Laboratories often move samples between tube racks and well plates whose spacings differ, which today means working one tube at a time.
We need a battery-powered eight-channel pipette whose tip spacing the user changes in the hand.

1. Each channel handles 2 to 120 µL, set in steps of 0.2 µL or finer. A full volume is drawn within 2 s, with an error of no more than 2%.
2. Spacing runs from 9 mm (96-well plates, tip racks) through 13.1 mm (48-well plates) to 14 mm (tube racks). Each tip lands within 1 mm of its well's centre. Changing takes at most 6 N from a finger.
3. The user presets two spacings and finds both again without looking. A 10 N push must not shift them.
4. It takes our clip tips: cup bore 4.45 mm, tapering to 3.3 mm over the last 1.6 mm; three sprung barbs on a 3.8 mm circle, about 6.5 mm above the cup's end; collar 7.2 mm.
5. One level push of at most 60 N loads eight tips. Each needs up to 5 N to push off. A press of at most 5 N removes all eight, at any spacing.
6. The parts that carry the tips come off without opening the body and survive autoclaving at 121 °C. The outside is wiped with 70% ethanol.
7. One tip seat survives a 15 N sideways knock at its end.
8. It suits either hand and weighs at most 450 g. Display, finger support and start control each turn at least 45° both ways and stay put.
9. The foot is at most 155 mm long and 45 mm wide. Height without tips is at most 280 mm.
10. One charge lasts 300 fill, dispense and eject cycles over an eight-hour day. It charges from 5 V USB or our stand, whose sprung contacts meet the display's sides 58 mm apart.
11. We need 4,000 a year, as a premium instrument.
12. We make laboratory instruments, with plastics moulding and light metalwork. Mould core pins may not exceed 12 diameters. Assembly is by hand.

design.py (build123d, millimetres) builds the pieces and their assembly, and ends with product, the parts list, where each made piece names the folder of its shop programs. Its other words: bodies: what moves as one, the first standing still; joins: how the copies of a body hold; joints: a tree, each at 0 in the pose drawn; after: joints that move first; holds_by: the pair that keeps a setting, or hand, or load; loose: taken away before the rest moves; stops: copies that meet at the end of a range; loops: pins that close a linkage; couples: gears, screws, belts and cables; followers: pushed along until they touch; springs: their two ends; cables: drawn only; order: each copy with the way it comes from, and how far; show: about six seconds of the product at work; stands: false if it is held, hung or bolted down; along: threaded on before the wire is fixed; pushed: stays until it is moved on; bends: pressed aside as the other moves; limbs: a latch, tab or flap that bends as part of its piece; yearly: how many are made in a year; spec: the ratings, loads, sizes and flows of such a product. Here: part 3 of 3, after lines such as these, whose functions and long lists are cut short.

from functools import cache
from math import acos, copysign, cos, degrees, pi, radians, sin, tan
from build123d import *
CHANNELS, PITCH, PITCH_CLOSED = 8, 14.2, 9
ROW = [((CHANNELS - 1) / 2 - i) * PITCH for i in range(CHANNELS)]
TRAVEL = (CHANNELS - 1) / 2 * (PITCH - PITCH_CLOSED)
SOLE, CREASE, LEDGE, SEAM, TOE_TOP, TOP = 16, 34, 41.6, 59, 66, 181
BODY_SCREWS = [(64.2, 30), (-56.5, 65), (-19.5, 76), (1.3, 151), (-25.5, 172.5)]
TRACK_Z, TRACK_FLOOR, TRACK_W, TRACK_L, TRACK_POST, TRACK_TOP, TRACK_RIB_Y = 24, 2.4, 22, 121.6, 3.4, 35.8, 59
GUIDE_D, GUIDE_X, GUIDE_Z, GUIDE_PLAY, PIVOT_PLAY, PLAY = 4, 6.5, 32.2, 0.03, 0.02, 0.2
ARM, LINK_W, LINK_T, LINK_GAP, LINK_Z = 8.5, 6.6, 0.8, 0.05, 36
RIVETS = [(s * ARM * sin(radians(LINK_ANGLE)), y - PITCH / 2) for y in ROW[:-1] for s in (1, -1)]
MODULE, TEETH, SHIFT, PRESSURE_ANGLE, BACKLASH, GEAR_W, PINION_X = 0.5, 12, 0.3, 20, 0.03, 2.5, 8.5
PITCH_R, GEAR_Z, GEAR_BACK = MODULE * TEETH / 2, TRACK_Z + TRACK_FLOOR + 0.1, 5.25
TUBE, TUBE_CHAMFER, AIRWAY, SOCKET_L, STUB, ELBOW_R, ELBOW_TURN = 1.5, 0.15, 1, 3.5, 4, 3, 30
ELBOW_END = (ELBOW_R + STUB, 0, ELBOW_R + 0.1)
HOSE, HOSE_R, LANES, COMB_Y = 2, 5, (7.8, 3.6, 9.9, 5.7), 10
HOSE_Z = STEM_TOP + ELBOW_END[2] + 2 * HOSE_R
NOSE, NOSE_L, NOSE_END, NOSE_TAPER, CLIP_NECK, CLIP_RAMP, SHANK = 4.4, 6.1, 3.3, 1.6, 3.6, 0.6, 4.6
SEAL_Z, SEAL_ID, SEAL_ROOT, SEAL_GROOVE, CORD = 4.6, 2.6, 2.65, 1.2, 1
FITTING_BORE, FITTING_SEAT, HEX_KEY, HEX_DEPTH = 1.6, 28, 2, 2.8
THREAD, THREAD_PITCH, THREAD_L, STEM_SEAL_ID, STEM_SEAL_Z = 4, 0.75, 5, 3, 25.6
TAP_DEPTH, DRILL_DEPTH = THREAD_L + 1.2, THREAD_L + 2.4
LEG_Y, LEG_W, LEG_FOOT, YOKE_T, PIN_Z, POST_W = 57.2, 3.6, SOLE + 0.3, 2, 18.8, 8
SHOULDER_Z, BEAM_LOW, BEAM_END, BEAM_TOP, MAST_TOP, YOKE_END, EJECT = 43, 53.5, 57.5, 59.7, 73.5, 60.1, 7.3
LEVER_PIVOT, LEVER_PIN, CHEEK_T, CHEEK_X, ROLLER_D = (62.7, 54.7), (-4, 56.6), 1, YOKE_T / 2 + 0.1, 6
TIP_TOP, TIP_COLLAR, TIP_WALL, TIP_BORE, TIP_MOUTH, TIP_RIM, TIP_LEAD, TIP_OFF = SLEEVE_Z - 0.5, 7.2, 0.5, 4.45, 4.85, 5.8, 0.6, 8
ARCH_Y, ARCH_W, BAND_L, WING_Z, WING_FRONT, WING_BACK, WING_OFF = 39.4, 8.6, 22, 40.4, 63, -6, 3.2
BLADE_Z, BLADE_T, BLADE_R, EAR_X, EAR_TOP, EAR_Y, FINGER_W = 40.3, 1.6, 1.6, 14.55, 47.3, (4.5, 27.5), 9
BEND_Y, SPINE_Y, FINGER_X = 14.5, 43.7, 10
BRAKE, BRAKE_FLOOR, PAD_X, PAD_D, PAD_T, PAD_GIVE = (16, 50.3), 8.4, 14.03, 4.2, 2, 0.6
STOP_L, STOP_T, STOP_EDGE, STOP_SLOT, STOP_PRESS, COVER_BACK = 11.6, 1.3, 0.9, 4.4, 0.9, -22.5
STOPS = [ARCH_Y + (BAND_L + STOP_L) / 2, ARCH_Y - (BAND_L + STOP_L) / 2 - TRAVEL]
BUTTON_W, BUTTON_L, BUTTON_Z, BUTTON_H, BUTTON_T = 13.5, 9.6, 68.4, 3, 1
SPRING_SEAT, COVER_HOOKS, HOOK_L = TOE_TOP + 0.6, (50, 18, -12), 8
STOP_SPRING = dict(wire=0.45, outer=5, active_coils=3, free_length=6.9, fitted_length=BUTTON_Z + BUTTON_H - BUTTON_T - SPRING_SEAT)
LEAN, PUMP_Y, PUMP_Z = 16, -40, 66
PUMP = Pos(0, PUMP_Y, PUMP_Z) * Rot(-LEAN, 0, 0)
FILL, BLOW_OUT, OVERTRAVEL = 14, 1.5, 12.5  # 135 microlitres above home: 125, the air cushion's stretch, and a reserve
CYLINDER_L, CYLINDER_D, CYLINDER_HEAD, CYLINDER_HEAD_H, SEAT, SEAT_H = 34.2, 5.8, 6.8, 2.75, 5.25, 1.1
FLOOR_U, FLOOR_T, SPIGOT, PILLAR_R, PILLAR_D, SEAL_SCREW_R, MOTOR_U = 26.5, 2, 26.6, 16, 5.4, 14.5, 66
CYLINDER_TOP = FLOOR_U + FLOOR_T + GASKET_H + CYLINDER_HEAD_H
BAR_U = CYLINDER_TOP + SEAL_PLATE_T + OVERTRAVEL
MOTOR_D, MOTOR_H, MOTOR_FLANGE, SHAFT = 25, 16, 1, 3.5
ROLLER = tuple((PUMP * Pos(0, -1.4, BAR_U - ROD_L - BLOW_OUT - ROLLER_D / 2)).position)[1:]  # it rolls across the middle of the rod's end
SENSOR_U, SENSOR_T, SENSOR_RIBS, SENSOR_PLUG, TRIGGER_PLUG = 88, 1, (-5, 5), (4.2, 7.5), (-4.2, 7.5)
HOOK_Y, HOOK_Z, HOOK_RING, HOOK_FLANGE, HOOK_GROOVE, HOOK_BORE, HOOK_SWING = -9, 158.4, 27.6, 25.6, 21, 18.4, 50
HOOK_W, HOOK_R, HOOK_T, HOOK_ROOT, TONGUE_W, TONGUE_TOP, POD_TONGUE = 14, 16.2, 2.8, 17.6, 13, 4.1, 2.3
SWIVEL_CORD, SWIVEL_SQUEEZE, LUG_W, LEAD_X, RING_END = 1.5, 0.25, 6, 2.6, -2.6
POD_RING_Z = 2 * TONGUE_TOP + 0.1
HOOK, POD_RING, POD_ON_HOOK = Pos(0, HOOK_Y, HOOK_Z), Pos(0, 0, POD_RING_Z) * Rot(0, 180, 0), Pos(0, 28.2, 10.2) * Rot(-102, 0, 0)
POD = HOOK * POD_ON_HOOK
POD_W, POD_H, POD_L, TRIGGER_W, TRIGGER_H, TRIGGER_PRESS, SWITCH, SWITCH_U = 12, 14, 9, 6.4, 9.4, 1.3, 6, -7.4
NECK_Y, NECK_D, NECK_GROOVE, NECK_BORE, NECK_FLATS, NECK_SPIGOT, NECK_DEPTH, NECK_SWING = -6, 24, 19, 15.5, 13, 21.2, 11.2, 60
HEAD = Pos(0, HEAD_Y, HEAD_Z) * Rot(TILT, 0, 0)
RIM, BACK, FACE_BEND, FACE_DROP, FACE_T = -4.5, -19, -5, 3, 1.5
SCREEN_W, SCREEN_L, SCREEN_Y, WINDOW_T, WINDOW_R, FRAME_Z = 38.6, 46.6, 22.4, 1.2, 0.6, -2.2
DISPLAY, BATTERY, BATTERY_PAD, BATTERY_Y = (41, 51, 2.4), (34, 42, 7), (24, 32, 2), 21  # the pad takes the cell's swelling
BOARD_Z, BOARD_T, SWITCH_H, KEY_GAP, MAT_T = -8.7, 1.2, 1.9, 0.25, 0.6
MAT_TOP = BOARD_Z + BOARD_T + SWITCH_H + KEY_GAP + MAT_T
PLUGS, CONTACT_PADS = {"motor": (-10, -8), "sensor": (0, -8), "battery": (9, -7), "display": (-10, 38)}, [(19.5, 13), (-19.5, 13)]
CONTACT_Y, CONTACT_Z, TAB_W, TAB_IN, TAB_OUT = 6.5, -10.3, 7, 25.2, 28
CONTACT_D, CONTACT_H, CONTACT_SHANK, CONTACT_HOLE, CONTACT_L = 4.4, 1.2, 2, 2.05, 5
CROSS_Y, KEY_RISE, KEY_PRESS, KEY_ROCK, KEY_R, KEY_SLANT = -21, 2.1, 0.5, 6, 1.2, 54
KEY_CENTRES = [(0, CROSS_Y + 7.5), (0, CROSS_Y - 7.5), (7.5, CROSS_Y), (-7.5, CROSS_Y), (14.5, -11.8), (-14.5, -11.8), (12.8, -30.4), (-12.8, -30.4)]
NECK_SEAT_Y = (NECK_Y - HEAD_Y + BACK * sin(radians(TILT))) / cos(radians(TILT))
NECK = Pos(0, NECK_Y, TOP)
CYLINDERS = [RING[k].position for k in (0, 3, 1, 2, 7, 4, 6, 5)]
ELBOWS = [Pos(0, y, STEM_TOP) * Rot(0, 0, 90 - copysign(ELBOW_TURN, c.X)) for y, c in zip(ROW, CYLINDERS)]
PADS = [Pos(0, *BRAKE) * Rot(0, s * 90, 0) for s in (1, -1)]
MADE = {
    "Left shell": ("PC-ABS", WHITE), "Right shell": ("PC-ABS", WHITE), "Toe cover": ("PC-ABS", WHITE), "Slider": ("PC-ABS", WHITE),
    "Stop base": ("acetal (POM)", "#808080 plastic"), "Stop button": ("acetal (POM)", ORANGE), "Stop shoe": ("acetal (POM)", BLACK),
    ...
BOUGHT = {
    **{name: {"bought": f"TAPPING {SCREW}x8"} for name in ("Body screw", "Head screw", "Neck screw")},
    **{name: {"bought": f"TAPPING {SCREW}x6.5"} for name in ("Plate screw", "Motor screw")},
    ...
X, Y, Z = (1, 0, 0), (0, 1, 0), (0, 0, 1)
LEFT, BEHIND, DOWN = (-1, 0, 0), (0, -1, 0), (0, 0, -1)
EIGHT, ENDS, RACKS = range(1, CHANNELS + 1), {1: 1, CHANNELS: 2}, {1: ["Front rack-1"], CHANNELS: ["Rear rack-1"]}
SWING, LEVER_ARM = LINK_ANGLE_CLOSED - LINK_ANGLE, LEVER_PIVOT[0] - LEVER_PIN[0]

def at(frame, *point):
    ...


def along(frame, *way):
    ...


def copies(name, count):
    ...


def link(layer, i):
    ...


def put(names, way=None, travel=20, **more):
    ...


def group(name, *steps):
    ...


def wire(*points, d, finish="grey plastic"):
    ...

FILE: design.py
def duct(i, cylinder, elbow):
    """The hose from a cylinder's nipple to carrier i. It runs forward in its lane, and turns down and back in a bend that rolls along as the pitch changes, so nothing tugs at its ends."""
    start, end = at(PUMP, cylinder.X, cylinder.Y, CYLINDER_TOP - CYLINDER_L - STUB), at(elbow, *ELBOW_END)
    lane, bend = copysign(LANES[(i - 1) // 2], cylinder.X), end[1] + max(-ROW[i - 1] / ROW[0], 0) * TRAVEL / 2
    level = (start[0] + lane) / 2, start[1] + HOSE_R * cos(radians(LEAN)), start[2] - HOSE_R * (1 + sin(radians(LEAN)))
    comb = [("frame", (lane, COMB_Y, HOSE_Z), Y)] if bend > COMB_Y + HOSE_R else []
    rolls_with = f"carrier {(3, 3, 4, 4, 5, 5, 6, 6)[i - 1]}"
    return wire(("frame", start, PUMP_DOWN), ("frame", level, (0.12 * (lane - start[0]), 1, 0)), *comb, (rolls_with, (lane, bend, HOSE_Z), Y),
                (rolls_with, ((lane + copysign(5, lane)) / 2, bend + HOSE_R, HOSE_Z - HOSE_R), DOWN), (f"carrier {i}", end, along(elbow, *LEFT)), d=HOSE, finish="white rubber")


def leads(count, *points):
    """Wires side by side, through points of body, frame, place and direction in that frame."""
    shifts = [Pos(i - (count - 1) / 2, 0) for i in range(count)]
    return [wire(*((body, at(shift * frame, *place), along(frame, *way)) for body, frame, place, way in points), d=0.9) for shift in shifts]


def through_neck(x):
    """Up through the rings of hook and pod, clear of the motor's shaft, and through the neck, with slack for the head's swing."""
    return [("frame", HOOK, (x, 4.5, 1), Z), ("frame", NECK, (0.9 * x, 1, -NECK_DEPTH), Z), ("head", HEAD, (0.7 * x, NECK_SEAT_Y, BACK), Z)]


def act(name, grip, place, by, curve, joint=None, **more):
    move = {"joint": joint, "from": curve[0][0], "to": curve[-1][0], "hold": "Left shell-1"} if joint else {}
    return {"act": name, **move, "grip": grip, "at": place, "by": by, "curve": curve, "source": "worked", **more}


def arrow_key(name, turn):
    frame = Pos(0, CROSS_Y) * Rot(0, 0, turn) * Pos(0, 2.6)
    corners = at(frame, -5.3, 0, MAT_TOP - MAT_T - 0.1), at(frame, 5.3, 9.4, 3)
    return {"name": f"{name} key", "of": "Keymat-1", "box": [tuple(map(end, *corners)) for end in (min, max)], "at": at(HEAD * frame, 0, 0, MAT_TOP),
            "axis": along(HEAD * frame, *LEFT), "range": [0, KEY_ROCK]}


def swivel(name):
    return [[f"{name} friction ring-1", f"{side} shell-1"] for side in ("Left", "Right")]


PUMP_UP, PUMP_DOWN, FACE_OUT, FACE_IN = (along(frame, 0, 0, way) for frame in (PUMP, HEAD) for way in (1, -1))
# each rivet: its number, its place, and the carriers of its lower and upper link
PIVOTS = [(k + 1, (x, y, LINK_Z), k // 2 + 2 - k % 2, k // 2 + 1 + k % 2) for k, (x, y) in enumerate(RIVETS)]
STOP_NAMES, PLUG_Z, SENSOR_TOP = {1: "front", 2: "rear"}, BOARD_Z - 1.6, SENSOR_U + SENSOR_T + 6.3
PAD_NAMES = {1: "right", 2: "left"}
HEAD_PIECES = ["Neck-1", "Neck friction ring-1", "Head shell-1", "Bezel-1", "Window-1", "Display-1", "Keymat-1", "Main board-1", "Battery-1", "Battery pad-1", "Battery cover-1",
               *copies("Neck screw", 4), *copies("Charging contact", 2), *copies("Head screw", 4), *copies("Insert", 2), *copies("Cover screw", 2)]

product = {
    "name": "Electronic adjustable-spacing 8-channel pipette",
    "yearly": 4000,
    "stands": False,
    "pieces": {**{name: {"folder": name.lower().replace(" ", "_"), "material": material, "finish": finish} for name, (material, finish) in MADE.items()}, **BOUGHT},
    "bodies": {
        "frame": ["Left shell-1", "Right shell-1"],
        "slider": ["Slider-1", "Right blade-1", "Left blade-1", *copies("Slider screw", 4)],
        **{f"carrier {i}": [f"{name}-{i}" for name in ("Carrier", "Elbow", "Clip", "Tip fitting", "Tip seal", "Stem seal")] + RACKS.get(i, []) for i in EIGHT},
        **{f"{name} pad": [f"Brake pad-{i}"] for i, name in PAD_NAMES.items()},
        "pinion": ["Pinion-1"],
        **{f"lower {i}": [link("Lower", i), *(f"Rivet-{k}" for k, _, lower, _ in PIVOTS if lower == i)] for i in EIGHT},
        **{f"upper {i}": [link("Upper", i)] for i in EIGHT},
        **{f"sleeve {i}": [f"Ejector sleeve-{i}"] for i in EIGHT},
        **{f"tip {i}": [f"Clip tip-{i}"] for i in EIGHT},
        "ejector": ["Ejector bar-1", "Yoke-1", *copies("Yoke screw", 2)],
        "lever": [*copies("Lever cheek", 2), *copies("Lever pin", 2), "Lever pivot-1"],
        "roller": ["Roller-1"],
        "plunger": ["Motor shaft-1", "Piston bar-1", "Keeper-1", "Piston cushion-1", "Push rod-1", *copies("Piston", CHANNELS)],
        **{f"{name} stop": [f"Stop base-{i}"] for i, name in STOP_NAMES.items()},
        **{f"{name} button": [f"Stop button-{i}", f"Stop shoe-{i}", f"Stop screw-{i}"] for i, name in STOP_NAMES.items()},
        "hook": ["Finger hook-1", "Hook friction ring-1"],
        "pod": ["Trigger pod-1", "Pod cover-1", "Trigger switch-1", "Pod friction ring-1"],
        "trigger": ["Trigger-1"],
        "switch": ["Switch plunger-1"],
        "head": HEAD_PIECES,
        **{f"{side} key": [f"{side.title()} eject key-1"] for side in ("left", "right")},
    },
    "joins": [*([f"Rivet-{k}", link("Lower", lower), "stake"] for k, _, lower, _ in PIVOTS),
              *([contact, "Bezel-1", "glue"] for contact in copies("Charging contact", 2)),
              *([f"{tube}-{i}", f"{seat}-{i}", "glue"] for tube, seat in (("Elbow", "Carrier"), ("Nipple", "Cylinder")) for i in EIGHT),
              *([insert, "Head shell-1", "press"] for insert in copies("Insert", 2)),  # knurled, and melted in
              ["Push rod-1", "Motor shaft-1", "glue"],  # thread-locker on the screwed joint
              *([rod, "Track-1", "glue"] for rod in copies("Guide rod", 2)),  # retaining compound takes up the play in the posts
              *([pin, cheek, "press"] for pin in (*copies("Lever pin", 2), "Lever pivot-1") for cheek in copies("Lever cheek", 2)), ["Pinion pin-1", "Track-1", "press"],
              ["Pod cover-1", "Trigger pod-1", "glue"], ["Window-1", "Bezel-1", "glue"], ["Display-1", "Bezel-1", "glue"], ["Battery pad-1", "Main board-1", "glue"]],
    "joints": [
        {"name": "spacing", "type": "slide", "on": "frame", "moves": "slider", "at": (0, ARCH_Y, BLADE_Z), "axis": BEHIND, "range": [0, TRAVEL],
         "holds_by": ["Brake pad-1", "Slider-1"]},
        *({"name": f"{name} pad", "type": "slide", "on": "frame", "moves": f"{name} pad", "at": at(place, 0, 0, PAD_X - 1), "axis": along(place, *DOWN), "range": [0, PAD_GIVE]}
          for name, place in zip(PAD_NAMES.values(), PADS)),
        {"name": "pinion", "type": "hinge", "on": "frame", "moves": "pinion", "at": (PINION_X, 0, GEAR_Z), "axis": DOWN, "range": [0, degrees(TRAVEL / PITCH_R)]},
        *({"name": f"carrier {i}", "type": "slide", "on": "frame", "moves": f"carrier {i}", "at": (0, y, GUIDE_Z), "axis": BEHIND,
           "range": sorted([0, TRAVEL * y / ROW[0]])} for i, y in zip(EIGHT, ROW)),
        *({"name": f"{layer} {i}", "type": "hinge", "on": f"carrier {i}", "moves": f"{layer} {i}", "at": (0, y, LINK_Z), "axis": axis, "range": [0, SWING]}
          for i, y in zip(EIGHT, ROW) for layer, axis in (("lower", DOWN), ("upper", Z))),
        {"name": "plunger", "type": "slide", "on": "frame", "moves": "plunger", "at": at(PUMP, 0, 0, BAR_U), "axis": PUMP_UP, "range": [-OVERTRAVEL, FILL],
         "holds_by": ["Motor-1", "Motor shaft-1"]},
        {"name": "lever", "type": "hinge", "on": "frame", "moves": "lever", "at": (0, *LEVER_PIVOT), "axis": X, "range": [0, degrees(EJECT / LEVER_ARM)]},
        {"name": "roller", "type": "hinge", "on": "lever", "moves": "roller", "at": (0, *ROLLER), "axis": X},
        {"name": "eject", "type": "slide", "on": "frame", "moves": "ejector", "at": (0, -LEG_Y, TRACK_Z), "axis": DOWN, "range": [0, EJECT]},
        *({"name": f"sleeve {i}", "type": "slide", "on": "ejector", "moves": f"sleeve {i}", "at": (0, y, SOLE), "axis": BEHIND,
           "range": sorted([0, TRAVEL * y / ROW[0]])} for i, y in zip(EIGHT, ROW)),
        *({"name": f"tip {i}", "type": "slide", "on": f"carrier {i}", "moves": f"tip {i}", "at": (0, y, SEAL_Z), "axis": DOWN, "range": [0, TIP_OFF],
           "loose": True, "holds_by": [f"Clip tip-{i}", f"Tip fitting-{i}"]} for i, y in zip(EIGHT, ROW)),
        {"name": "front stop", "type": "slide", "on": "frame", "moves": "front stop", "at": (0, STOPS[0], TOE_TOP), "axis": BEHIND, "range": [0, TRAVEL],
         "after": {"spacing": TRAVEL, "front button": STOP_PRESS}, "holds_by": ["Stop shoe-1", "Toe cover-1"]},
        {"name": "rear stop", "type": "slide", "on": "frame", "moves": "rear stop", "at": (0, STOPS[1], TOE_TOP), "axis": Y, "range": [0, TRAVEL],
         "after": {"rear button": STOP_PRESS}, "holds_by": ["Stop shoe-2", "Toe cover-1"]},
        *({"name": f"{name} button", "type": "slide", "on": f"{name} stop", "moves": f"{name} button", "at": (0, y, BUTTON_Z), "axis": DOWN, "range": [0, STOP_PRESS]}
          for name, y in zip(STOP_NAMES.values(), STOPS)),
        *({"name": name, "type": "hinge", "on": "frame", "moves": name, "at": at(HOOK, 0, 0, z), "axis": Z, "range": [-HOOK_SWING, HOOK_SWING],
           "holds_by": swivel(name.title())[0]} for name, z in (("hook", 0), ("pod", POD_RING_Z))),
        {"name": "head", "type": "hinge", "on": "frame", "moves": "head", "at": (0, NECK_Y, TOP), "axis": Z, "range": [-NECK_SWING, NECK_SWING],
         "holds_by": ["Neck friction ring-1", "Left shell-1"]},
        *({"name": name, "type": "slide", "on": "pod", "moves": name, "at": at(POD, 0, 0, 0), "axis": along(POD, *DOWN), "range": [0, TRIGGER_PRESS]}
          for name in ("trigger", "switch")),
        *({"name": f"{side} key", "type": "slide", "on": "head", "moves": f"{side} key", "at": at(HEAD, *centre, MAT_TOP), "axis": FACE_IN, "range": [0, KEY_PRESS]}
          for side, centre in zip(("right", "left"), KEY_CENTRES[-2:])),
    ],
    "loops": [*({"between": [f"lower {lower}", f"upper {upper}"], "at": place, "axis": Z} for _, place, lower, upper in PIVOTS),
              {"between": ["frame", "lower 5"], "type": "slot", "at": PIVOTS[6][1], "axis": Z, "along": X},
              {"between": ["slider", "carrier 1"], "type": "slot", "at": (0, ROW[0], BLADE_Z), "axis": Z, "along": X}],
    "followers": [{"joint": "lever", "between": ["Roller-1", "Push rod-1"], "toward": -1}, {"joint": "switch", "between": ["Switch plunger-1", "Trigger-1"], "toward": -1},
                  *({"joint": f"tip {i}", "between": [f"Clip tip-{i}", f"Ejector sleeve-{i}"], "pushed": True} for i in EIGHT)],
    "couples": [{"follows": "pinion", "drive": "carrier 1", "ratio": degrees(1 / PITCH_R), "between": ["Pinion-1", "Front rack-1"]},
                {"follows": f"carrier {CHANNELS}", "drive": "pinion", "ratio": -radians(PITCH_R), "between": ["Rear rack-1", "Pinion-1"]},
                {"follows": "eject", "drive": "lever", "ratio": radians(LEVER_ARM), "between": ["Yoke-1", "Lever pin-1"]},
                *({"follows": f"sleeve {i}", "drive": f"carrier {i}", "ratio": 1, "between": [f"Ejector sleeve-{i}", f"Tip fitting-{i}"]} for i in EIGHT)],
    "stops": [{"joint": "spacing", "at": 0, "between": ["Slider-1", "Stop base-1"]}, {"joint": "spacing", "at": TRAVEL, "between": ["Slider-1", "Stop base-2"]},
              {"joint": "plunger", "at": FILL, "between": ["Keeper-1", "Motor-1"]}, {"joint": "plunger", "at": -OVERTRAVEL, "between": ["Piston bar-1", "Seal plate-1"]},
              {"joint": "eject", "at": 0, "between": ["Ejector bar-1", "Left shell-1"]}, {"joint": "eject", "at": EJECT, "between": ["Yoke-1", "Left shell-1"]},
              {"joint": "head", "at": NECK_SWING, "between": ["Neck-1", "Right shell-1"]}, {"joint": "head", "at": -NECK_SWING, "between": ["Neck-1", "Left shell-1"]},
              *({"joint": name, "at": s * HOOK_SWING, "between": [copy, f"{side} shell-1"]}
                for name, copy in (("hook", "Finger hook-1"), ("pod", "Trigger pod-1")) for s, side in ((1, "Left"), (-1, "Right")))],
    "limbs": [arrow_key(f"{name} arrow", 90 * i) for i, name in enumerate(("up", "left", "down", "right"))],
    "bends": [["Keymat-1", "Left eject key-1"], ["Keymat-1", "Right eject key-1"], ["Keymat-1", "Main board-1"]],
    "springs": [*({"copy": f"Ejector spring-{i}", "from": ["frame", (0, y, TRACK_Z + TRACK_FLOOR)], "to": ["ejector", (0, y, SHOULDER_Z)]} for i, y in ((1, LEG_Y), (2, -LEG_Y))),
                *({"copy": f"Brake spring-{i}", "from": ["frame", at(place, 0, 0, BRAKE_FLOOR)], "to": [f"{name} pad", at(place, 0, 0, PAD_X - PAD_T)]}
                  for (i, name), place in zip(PAD_NAMES.items(), PADS)),
                *({"copy": f"Stop spring-{i}", "from": [f"{name} stop", (0, y, SPRING_SEAT)], "to": [f"{name} button", (0, y, SPRING_SEAT + STOP_SPRING["fitted_length"])]}
                  for (i, name), y in zip(STOP_NAMES.items(), STOPS))],

    "cables": [*map(duct, EIGHT, CYLINDERS, ELBOWS),
               *leads(4, ("frame", PUMP, (-4, 11.8, MOTOR_U + MOTOR_H - 2), (0, 0.4, 1)), ("frame", PUMP, (-4, 13.2, SENSOR_U), (0, -0.2, 1)), *through_neck(-4),
                      ("head", HEAD, (PLUGS["motor"][0], PLUGS["motor"][1] - 2, PLUG_Z), Y)),
               *leads(4, ("frame", PUMP, (*SENSOR_PLUG, SENSOR_TOP), Z), *through_neck(4), ("head", HEAD, (PLUGS["sensor"][0], PLUGS["sensor"][1] - 2, PLUG_Z), Y)),
               *leads(2, ("pod", POD, (LEAD_X, SWITCH / 2, SWITCH_U + 0.5), Y), ("pod", HOOK, (LEAD_X, HOOK_ROOT + 0.5, TONGUE_TOP + 0.8), BEHIND),
                      ("pod", HOOK, (LEAD_X, HOOK_BORE / 2 - 1, TONGUE_TOP + 0.8), BEHIND), ("frame", HOOK, (-1, 2.5, 3), (-1, 0, -1)),
                      ("frame", PUMP, (*TRIGGER_PLUG, SENSOR_TOP), DOWN)),
               *leads(3, ("head", HEAD, (PLUGS["battery"][0], BATTERY_Y - BATTERY[1] / 2, PLUG_Z), BEHIND),
                      ("head", HEAD, (PLUGS["battery"][0], PLUGS["battery"][1] + 2, PLUG_Z), BEHIND)),
               *leads(10, ("head", HEAD, (PLUGS["display"][0], SCREEN_Y + 23, FRAME_Z - DISPLAY[2]), DOWN),
                      ("head", HEAD, (PLUGS["display"][0], PLUGS["display"][1] + 4, BOARD_Z + BOARD_T + 1), BEHIND)),
               *(lead for s, pad in zip((1, -1), CONTACT_PADS)
                 for lead in leads(1, ("head", HEAD, (s * (TAB_OUT - CONTACT_L), CONTACT_Y, CONTACT_Z), (-s, 0, 0)), ("head", HEAD, (*pad, BOARD_Z), Z)))],
    # hoses are pushed on before the row and the pump go into the shell, and leads plugged in before each housing is shut; they have no steps
    "order": [
        group("tongs", put([link("Lower", i) for i in EIGHT]), put([link("Upper", i) for i in EIGHT], Z, 5), put(copies("Rivet", len(RIVETS)), Z, 8)),
        group("stripper", put("Ejector bar-1"), *(put(f"Ejector sleeve-{i}", path=[(0, -ROW[i - 1], 0), (0, 0, 18)]) for i in (1, 8, 2, 7, 3, 6, 4)),
              put("Ejector sleeve-5", path=[(0, -ROW[4], 0), (0, 0, 18)], aside={"Ejector sleeve-4": (0, 3, 0)})),
        group("yoke", put("Lever cheek-1"), put([*copies("Lever pin", 2), "Lever pivot-1"], X, 8), put(["Yoke-1", "Roller-1"], X, 10), put("Lever cheek-2", X, 8)),
        group("row", put("Track-1"), put("Pinion pin-1", Z, 5), put(["Front rack-1", "Rear rack-1"], Z, 14), put("Pinion-1", Z, 8),
              *(put(name, Z, 18) for name in copies("Carrier", CHANNELS)), put(copies("Guide rod", 2), Y, TRACK_L + 2),
              put("@tongs", Z, 14), put(copies("Clip", CHANNELS), LEFT, 18), put(copies("Elbow", CHANNELS), Z, 6), put(copies("Ejector spring", 2), Z, 20),
              put("@yoke", Z, 35), put("@stripper", DOWN, 25), put(copies("Yoke screw", 2), X, 14)),
        *(group(f"fitting {i}", put(f"Tip fitting-{i}"), put(f"Stem seal-{i}", Z, 10), put(f"Tip seal-{i}", DOWN, 6)) for i in EIGHT),
        group("pump", put("Chassis-1"), put("Cylinder gasket-1", PUMP_UP, 40), *(put(name, PUMP_UP, 75) for name in copies("Cylinder", CHANNELS)),
              put(copies("Nipple", CHANNELS), PUMP_DOWN, 6),
              put(copies("Piston seal", CHANNELS), PUMP_UP, 38), put("Seal plate-1", PUMP_UP, 38), put(copies("Plate screw", 2), PUMP_UP, 42),
              put("Piston bar-1", PUMP_UP, 30), put(copies("Piston", CHANNELS), PUMP_UP, 56), put("Piston cushion-1", PUMP_UP, 25),
              put("Keeper-1", PUMP_UP, 25), put(["Motor-1", "Motor shaft-1"], PUMP_UP, 35), put(copies("Motor screw", 2), PUMP_UP, 25),
              put("Push rod-1", PUMP_DOWN, 45), put("Sensor board-1", PUMP_UP, 5)),
        group("cover", put("Toe cover-1"), put(copies("Stop base", 2), Z, 10), put(copies("Stop spring", 2), Z, 8), put(copies("Stop button", 2), Z, 10),
              put(copies("Stop shoe", 2), DOWN, 10), put(copies("Stop screw", 2), DOWN, 14)),
        group("hook", put("Finger hook-1"), put("Hook friction ring-1", DOWN, 25)),
        group("pod", put("Trigger pod-1"), put(["Trigger switch-1", "Switch plunger-1"], X, 18), put("Trigger-1", X, 20), put("Pod cover-1", X, 15),
              put("Pod friction ring-1", Z, 15)),
        group("back", put("Head shell-1"), put(copies("Insert", 2), FACE_IN, 8), put("Neck-1", FACE_IN, 10), put(copies("Neck screw", 4), FACE_OUT, 22),
              put("Neck friction ring-1", DOWN, 14)),
        group("face", put("Bezel-1"), put("Window-1", FACE_OUT, 5), put("Display-1", FACE_IN, 14), put("Charging contact-1", X, 8), put("Charging contact-2", LEFT, 8),
              put(["Left eject key-1", "Right eject key-1"], FACE_IN, 16), put("Keymat-1", FACE_IN, 16), put("Main board-1", FACE_IN, 8), put("Battery pad-1", FACE_IN, 8)),
        group("head", put("@back"), put("@face", FACE_OUT, 12), put(copies("Head screw", 4), FACE_IN, 20)),
        put("Left shell-1"), put(["@row", "@pump"], X, 35), put("@hook", X, 35), put("@pod", X, 35), put("@head", X, 50),
        put("@cover", path=[(3, 0, 0), (0, 6.5, 0), (0, 4, 10), (30, 0, 0)]), put("Right shell-1", X, 35), put(copies("Body screw", len(BODY_SCREWS)), X, 28),
        *(put(f"@fitting {i}", DOWN, 30) for i in EIGHT),
        *(put(f"{side} blade-1", path=[(s * 2, 0, 0), (0, SPINE_Y - ROW[0] - FINGER_W / 2, 0), (s * 20, 0, 0)]) for s, side in ((1, "Right"), (-1, "Left"))),
        # a shim holds each pad in while the slider goes on
        *(put(f"Brake {piece}-{i}", way, 12) for i, way in ((1, X), (2, LEFT)) for piece in ("spring", "pad")), put("Slider-1", Z, 35),
        put(["Slider screw-1", "Slider screw-2"], X, 8), put(["Slider screw-3", "Slider screw-4"], LEFT, 8),
        put("Battery-1", FACE_IN, 12), put("Battery cover-1", FACE_IN, 5), put(copies("Cover screw", 2), FACE_IN, 8),
        put(copies("Clip tip", CHANNELS), DOWN, TIP_OFF),
    ],
    "show": [{"move": {"spacing": TRAVEL}, "seconds": 0.8}, {"move": {"trigger": TRIGGER_PRESS, "plunger": FILL - 1}, "seconds": 1.5},
             {"move": {"trigger": 0, "spacing": 0}, "seconds": 0.8}, {"move": {"plunger": -BLOW_OUT, "head": 30}, "seconds": 1.6},
             {"move": {"left key": KEY_PRESS, "plunger": -OVERTRAVEL}, "seconds": 2}, {"move": {"left key": 0, "plunger": 0, "head": 0}, "seconds": 1.3}],
    "spec": {
        "size": [58, 138, 250], "grams": 390, "volts": 3.7, "watts": 3,
        "mates": [["Tip fitting-1", "pitch 9"]],  # with the row closed
        # only the disposable tips touch the sample; fittings meet its spray, and they alone are autoclaved, unscrewed with a 2 mm hexagon key
        "wetted": ["Tip fitting-1", "Tip seal-1"], "meets": ["water", "ethanol", "autoclave"], "range_c": [15, 121],
        "work": [{"drive": "plunger", "by": "motor", "out": "eject", "travel": EJECT - 0.2, "newtons": 5 * CHANNELS, "rated": 50},
                 {"drive": "spacing", "by": "finger", "out": f"carrier {CHANNELS}", "travel": TRAVEL, "newtons": 1}],
        "loads": [*({"on": f"Tip fitting-{i}", "newtons": 20, "way": way, "at": (0, ROW[i - 1], 0)} for i, way in ((1, Z), (4, X))),
                  {"on": "Finger hook-1", "newtons": 50, "way": Z, "at": at(HOOK, 0, HOOK_ROOT + 5, 0.5)}],
        # one channel of eight, from its hose to its tip
        "flows": [{"of": "air", "bar": 0.1, "in": at(ELBOWS[0] * Pos(-0.5, 0), *ELBOW_END), "out": (0, ROW[0], 0.5), "bore": 0.8}],
        "acts": [
            act("lift", "Left shell-1", (-16.9, -26, 115), ["weight"], [(0, 0), (2, 3.9), (50, 3.9)], mate="charging stand"),
            act("turn the display", "Head shell-1", at(HEAD, 26.8, 30, -9), swivel("Neck"), [(0, 0), (2, 4), (5, 3.3), (NECK_SWING, 3.3)], "head"),
            act("turn the finger hook", "Finger hook-1", (HOOK_W / 2, HOOK_Y + 32, HOOK_Z - 7.8), swivel("Hook"), [(0, 0), (2, 6), (5, 5), (HOOK_SWING, 5)], "hook"),
            act("turn the trigger", "Trigger pod-1", at(POD, -POD_W / 2, 0, -3), swivel("Pod"), [(0, 0), (2, 7.5), (5, 6.3), (HOOK_SWING, 6.3)], "pod"),
            act("key press: set the volume", "Keymat-1", at(HEAD, 0, CROSS_Y + 8.5, KEY_RISE - 0.1), ["Keymat-1", "bought switch"],
                [(0, 0), (3, 0.3), (4.8, 2.2), (5.5, 1.4), (KEY_ROCK, 2.8)], "up arrow key"),
            act("free a stop", "Stop button-2", (0, STOPS[1], BUTTON_Z + BUTTON_H), ["Stop spring-2"], [(0, 3.9), (STOP_PRESS, 5.1)], "rear button"),
            act("slide a stop", "Stop button-2", (0.1 - BUTTON_W / 2, STOPS[1], BUTTON_Z + 1.4), [["Stop base-2", "Toe cover-1"]],
                [(0, 0.8), (1, 0.6), (TRAVEL, 0.6)], "rear stop"),
            # one tip of eight: with the row closed, a rack pushes on all their collars at once, and the hand gives eight times this force
            act("tip on", "Clip tip-1", (-TIP_COLLAR / 2, ROW[0], NOSE_TAPER), [["Clip tip-1", "Tip fitting-1"], ["Clip tip-1", "Tip seal-1"]],
                [(TIP_OFF, 0), (6, 0), (5.1, 0.9), (4.9, 0.4), (2.6, 0.4), (2.3, 1.9), (1.8, 0.4), (1, 0.4), (0.7, 3.5), (0.5, 2), (0.4, 1.2), (0.1, 1.5), (0, 45 / CHANNELS)], "tip 1"),
            act("key press: trigger", "Trigger-1", at(POD, 0, 0, 1.4), ["bought switch"], [(0, 0), (0.6, 2), (1.1, 1.2), (TRIGGER_PRESS, 2.5)], "trigger"),
            act("change the spacing", "Slider-1", (-19.8, ARCH_Y, 50), [["Brake pad-1", "Slider-1"], ["Brake pad-2", "Slider-1"], ["Carrier-1", "Guide rod-1"], "grease"],
                [(0, 0), (0.5, 4.5), (2, 3.5), (TRAVEL, 3.5)], "spacing"),
            act("key press: eject", "Left eject key-1", at(HEAD, *KEY_CENTRES[-1], 0.9), ["bought switch", "bending of the mat's web"],
                [(0, 0), (KEY_GAP, 0.3), (0.4, 2.2), (0.45, 1.4), (KEY_PRESS, 2.8)], "left key"),
        ],
    },
}
product["pieces"]["Rivet"]["set"] = True
product["pieces"]["Carrier"]["threads"] = [{"male": False, "d": THREAD, "pitch": THREAD_PITCH, "from": [0, 0, FITTING_SEAT], "to": [0, 0, FITTING_SEAT + TAP_DEPTH]}]
product["pieces"]["Tip fitting"]["threads"] = [{"male": True, "d": THREAD, "pitch": THREAD_PITCH, "from": [0, 0, FITTING_SEAT], "to": [0, 0, FITTING_SEAT + THREAD_L]}]
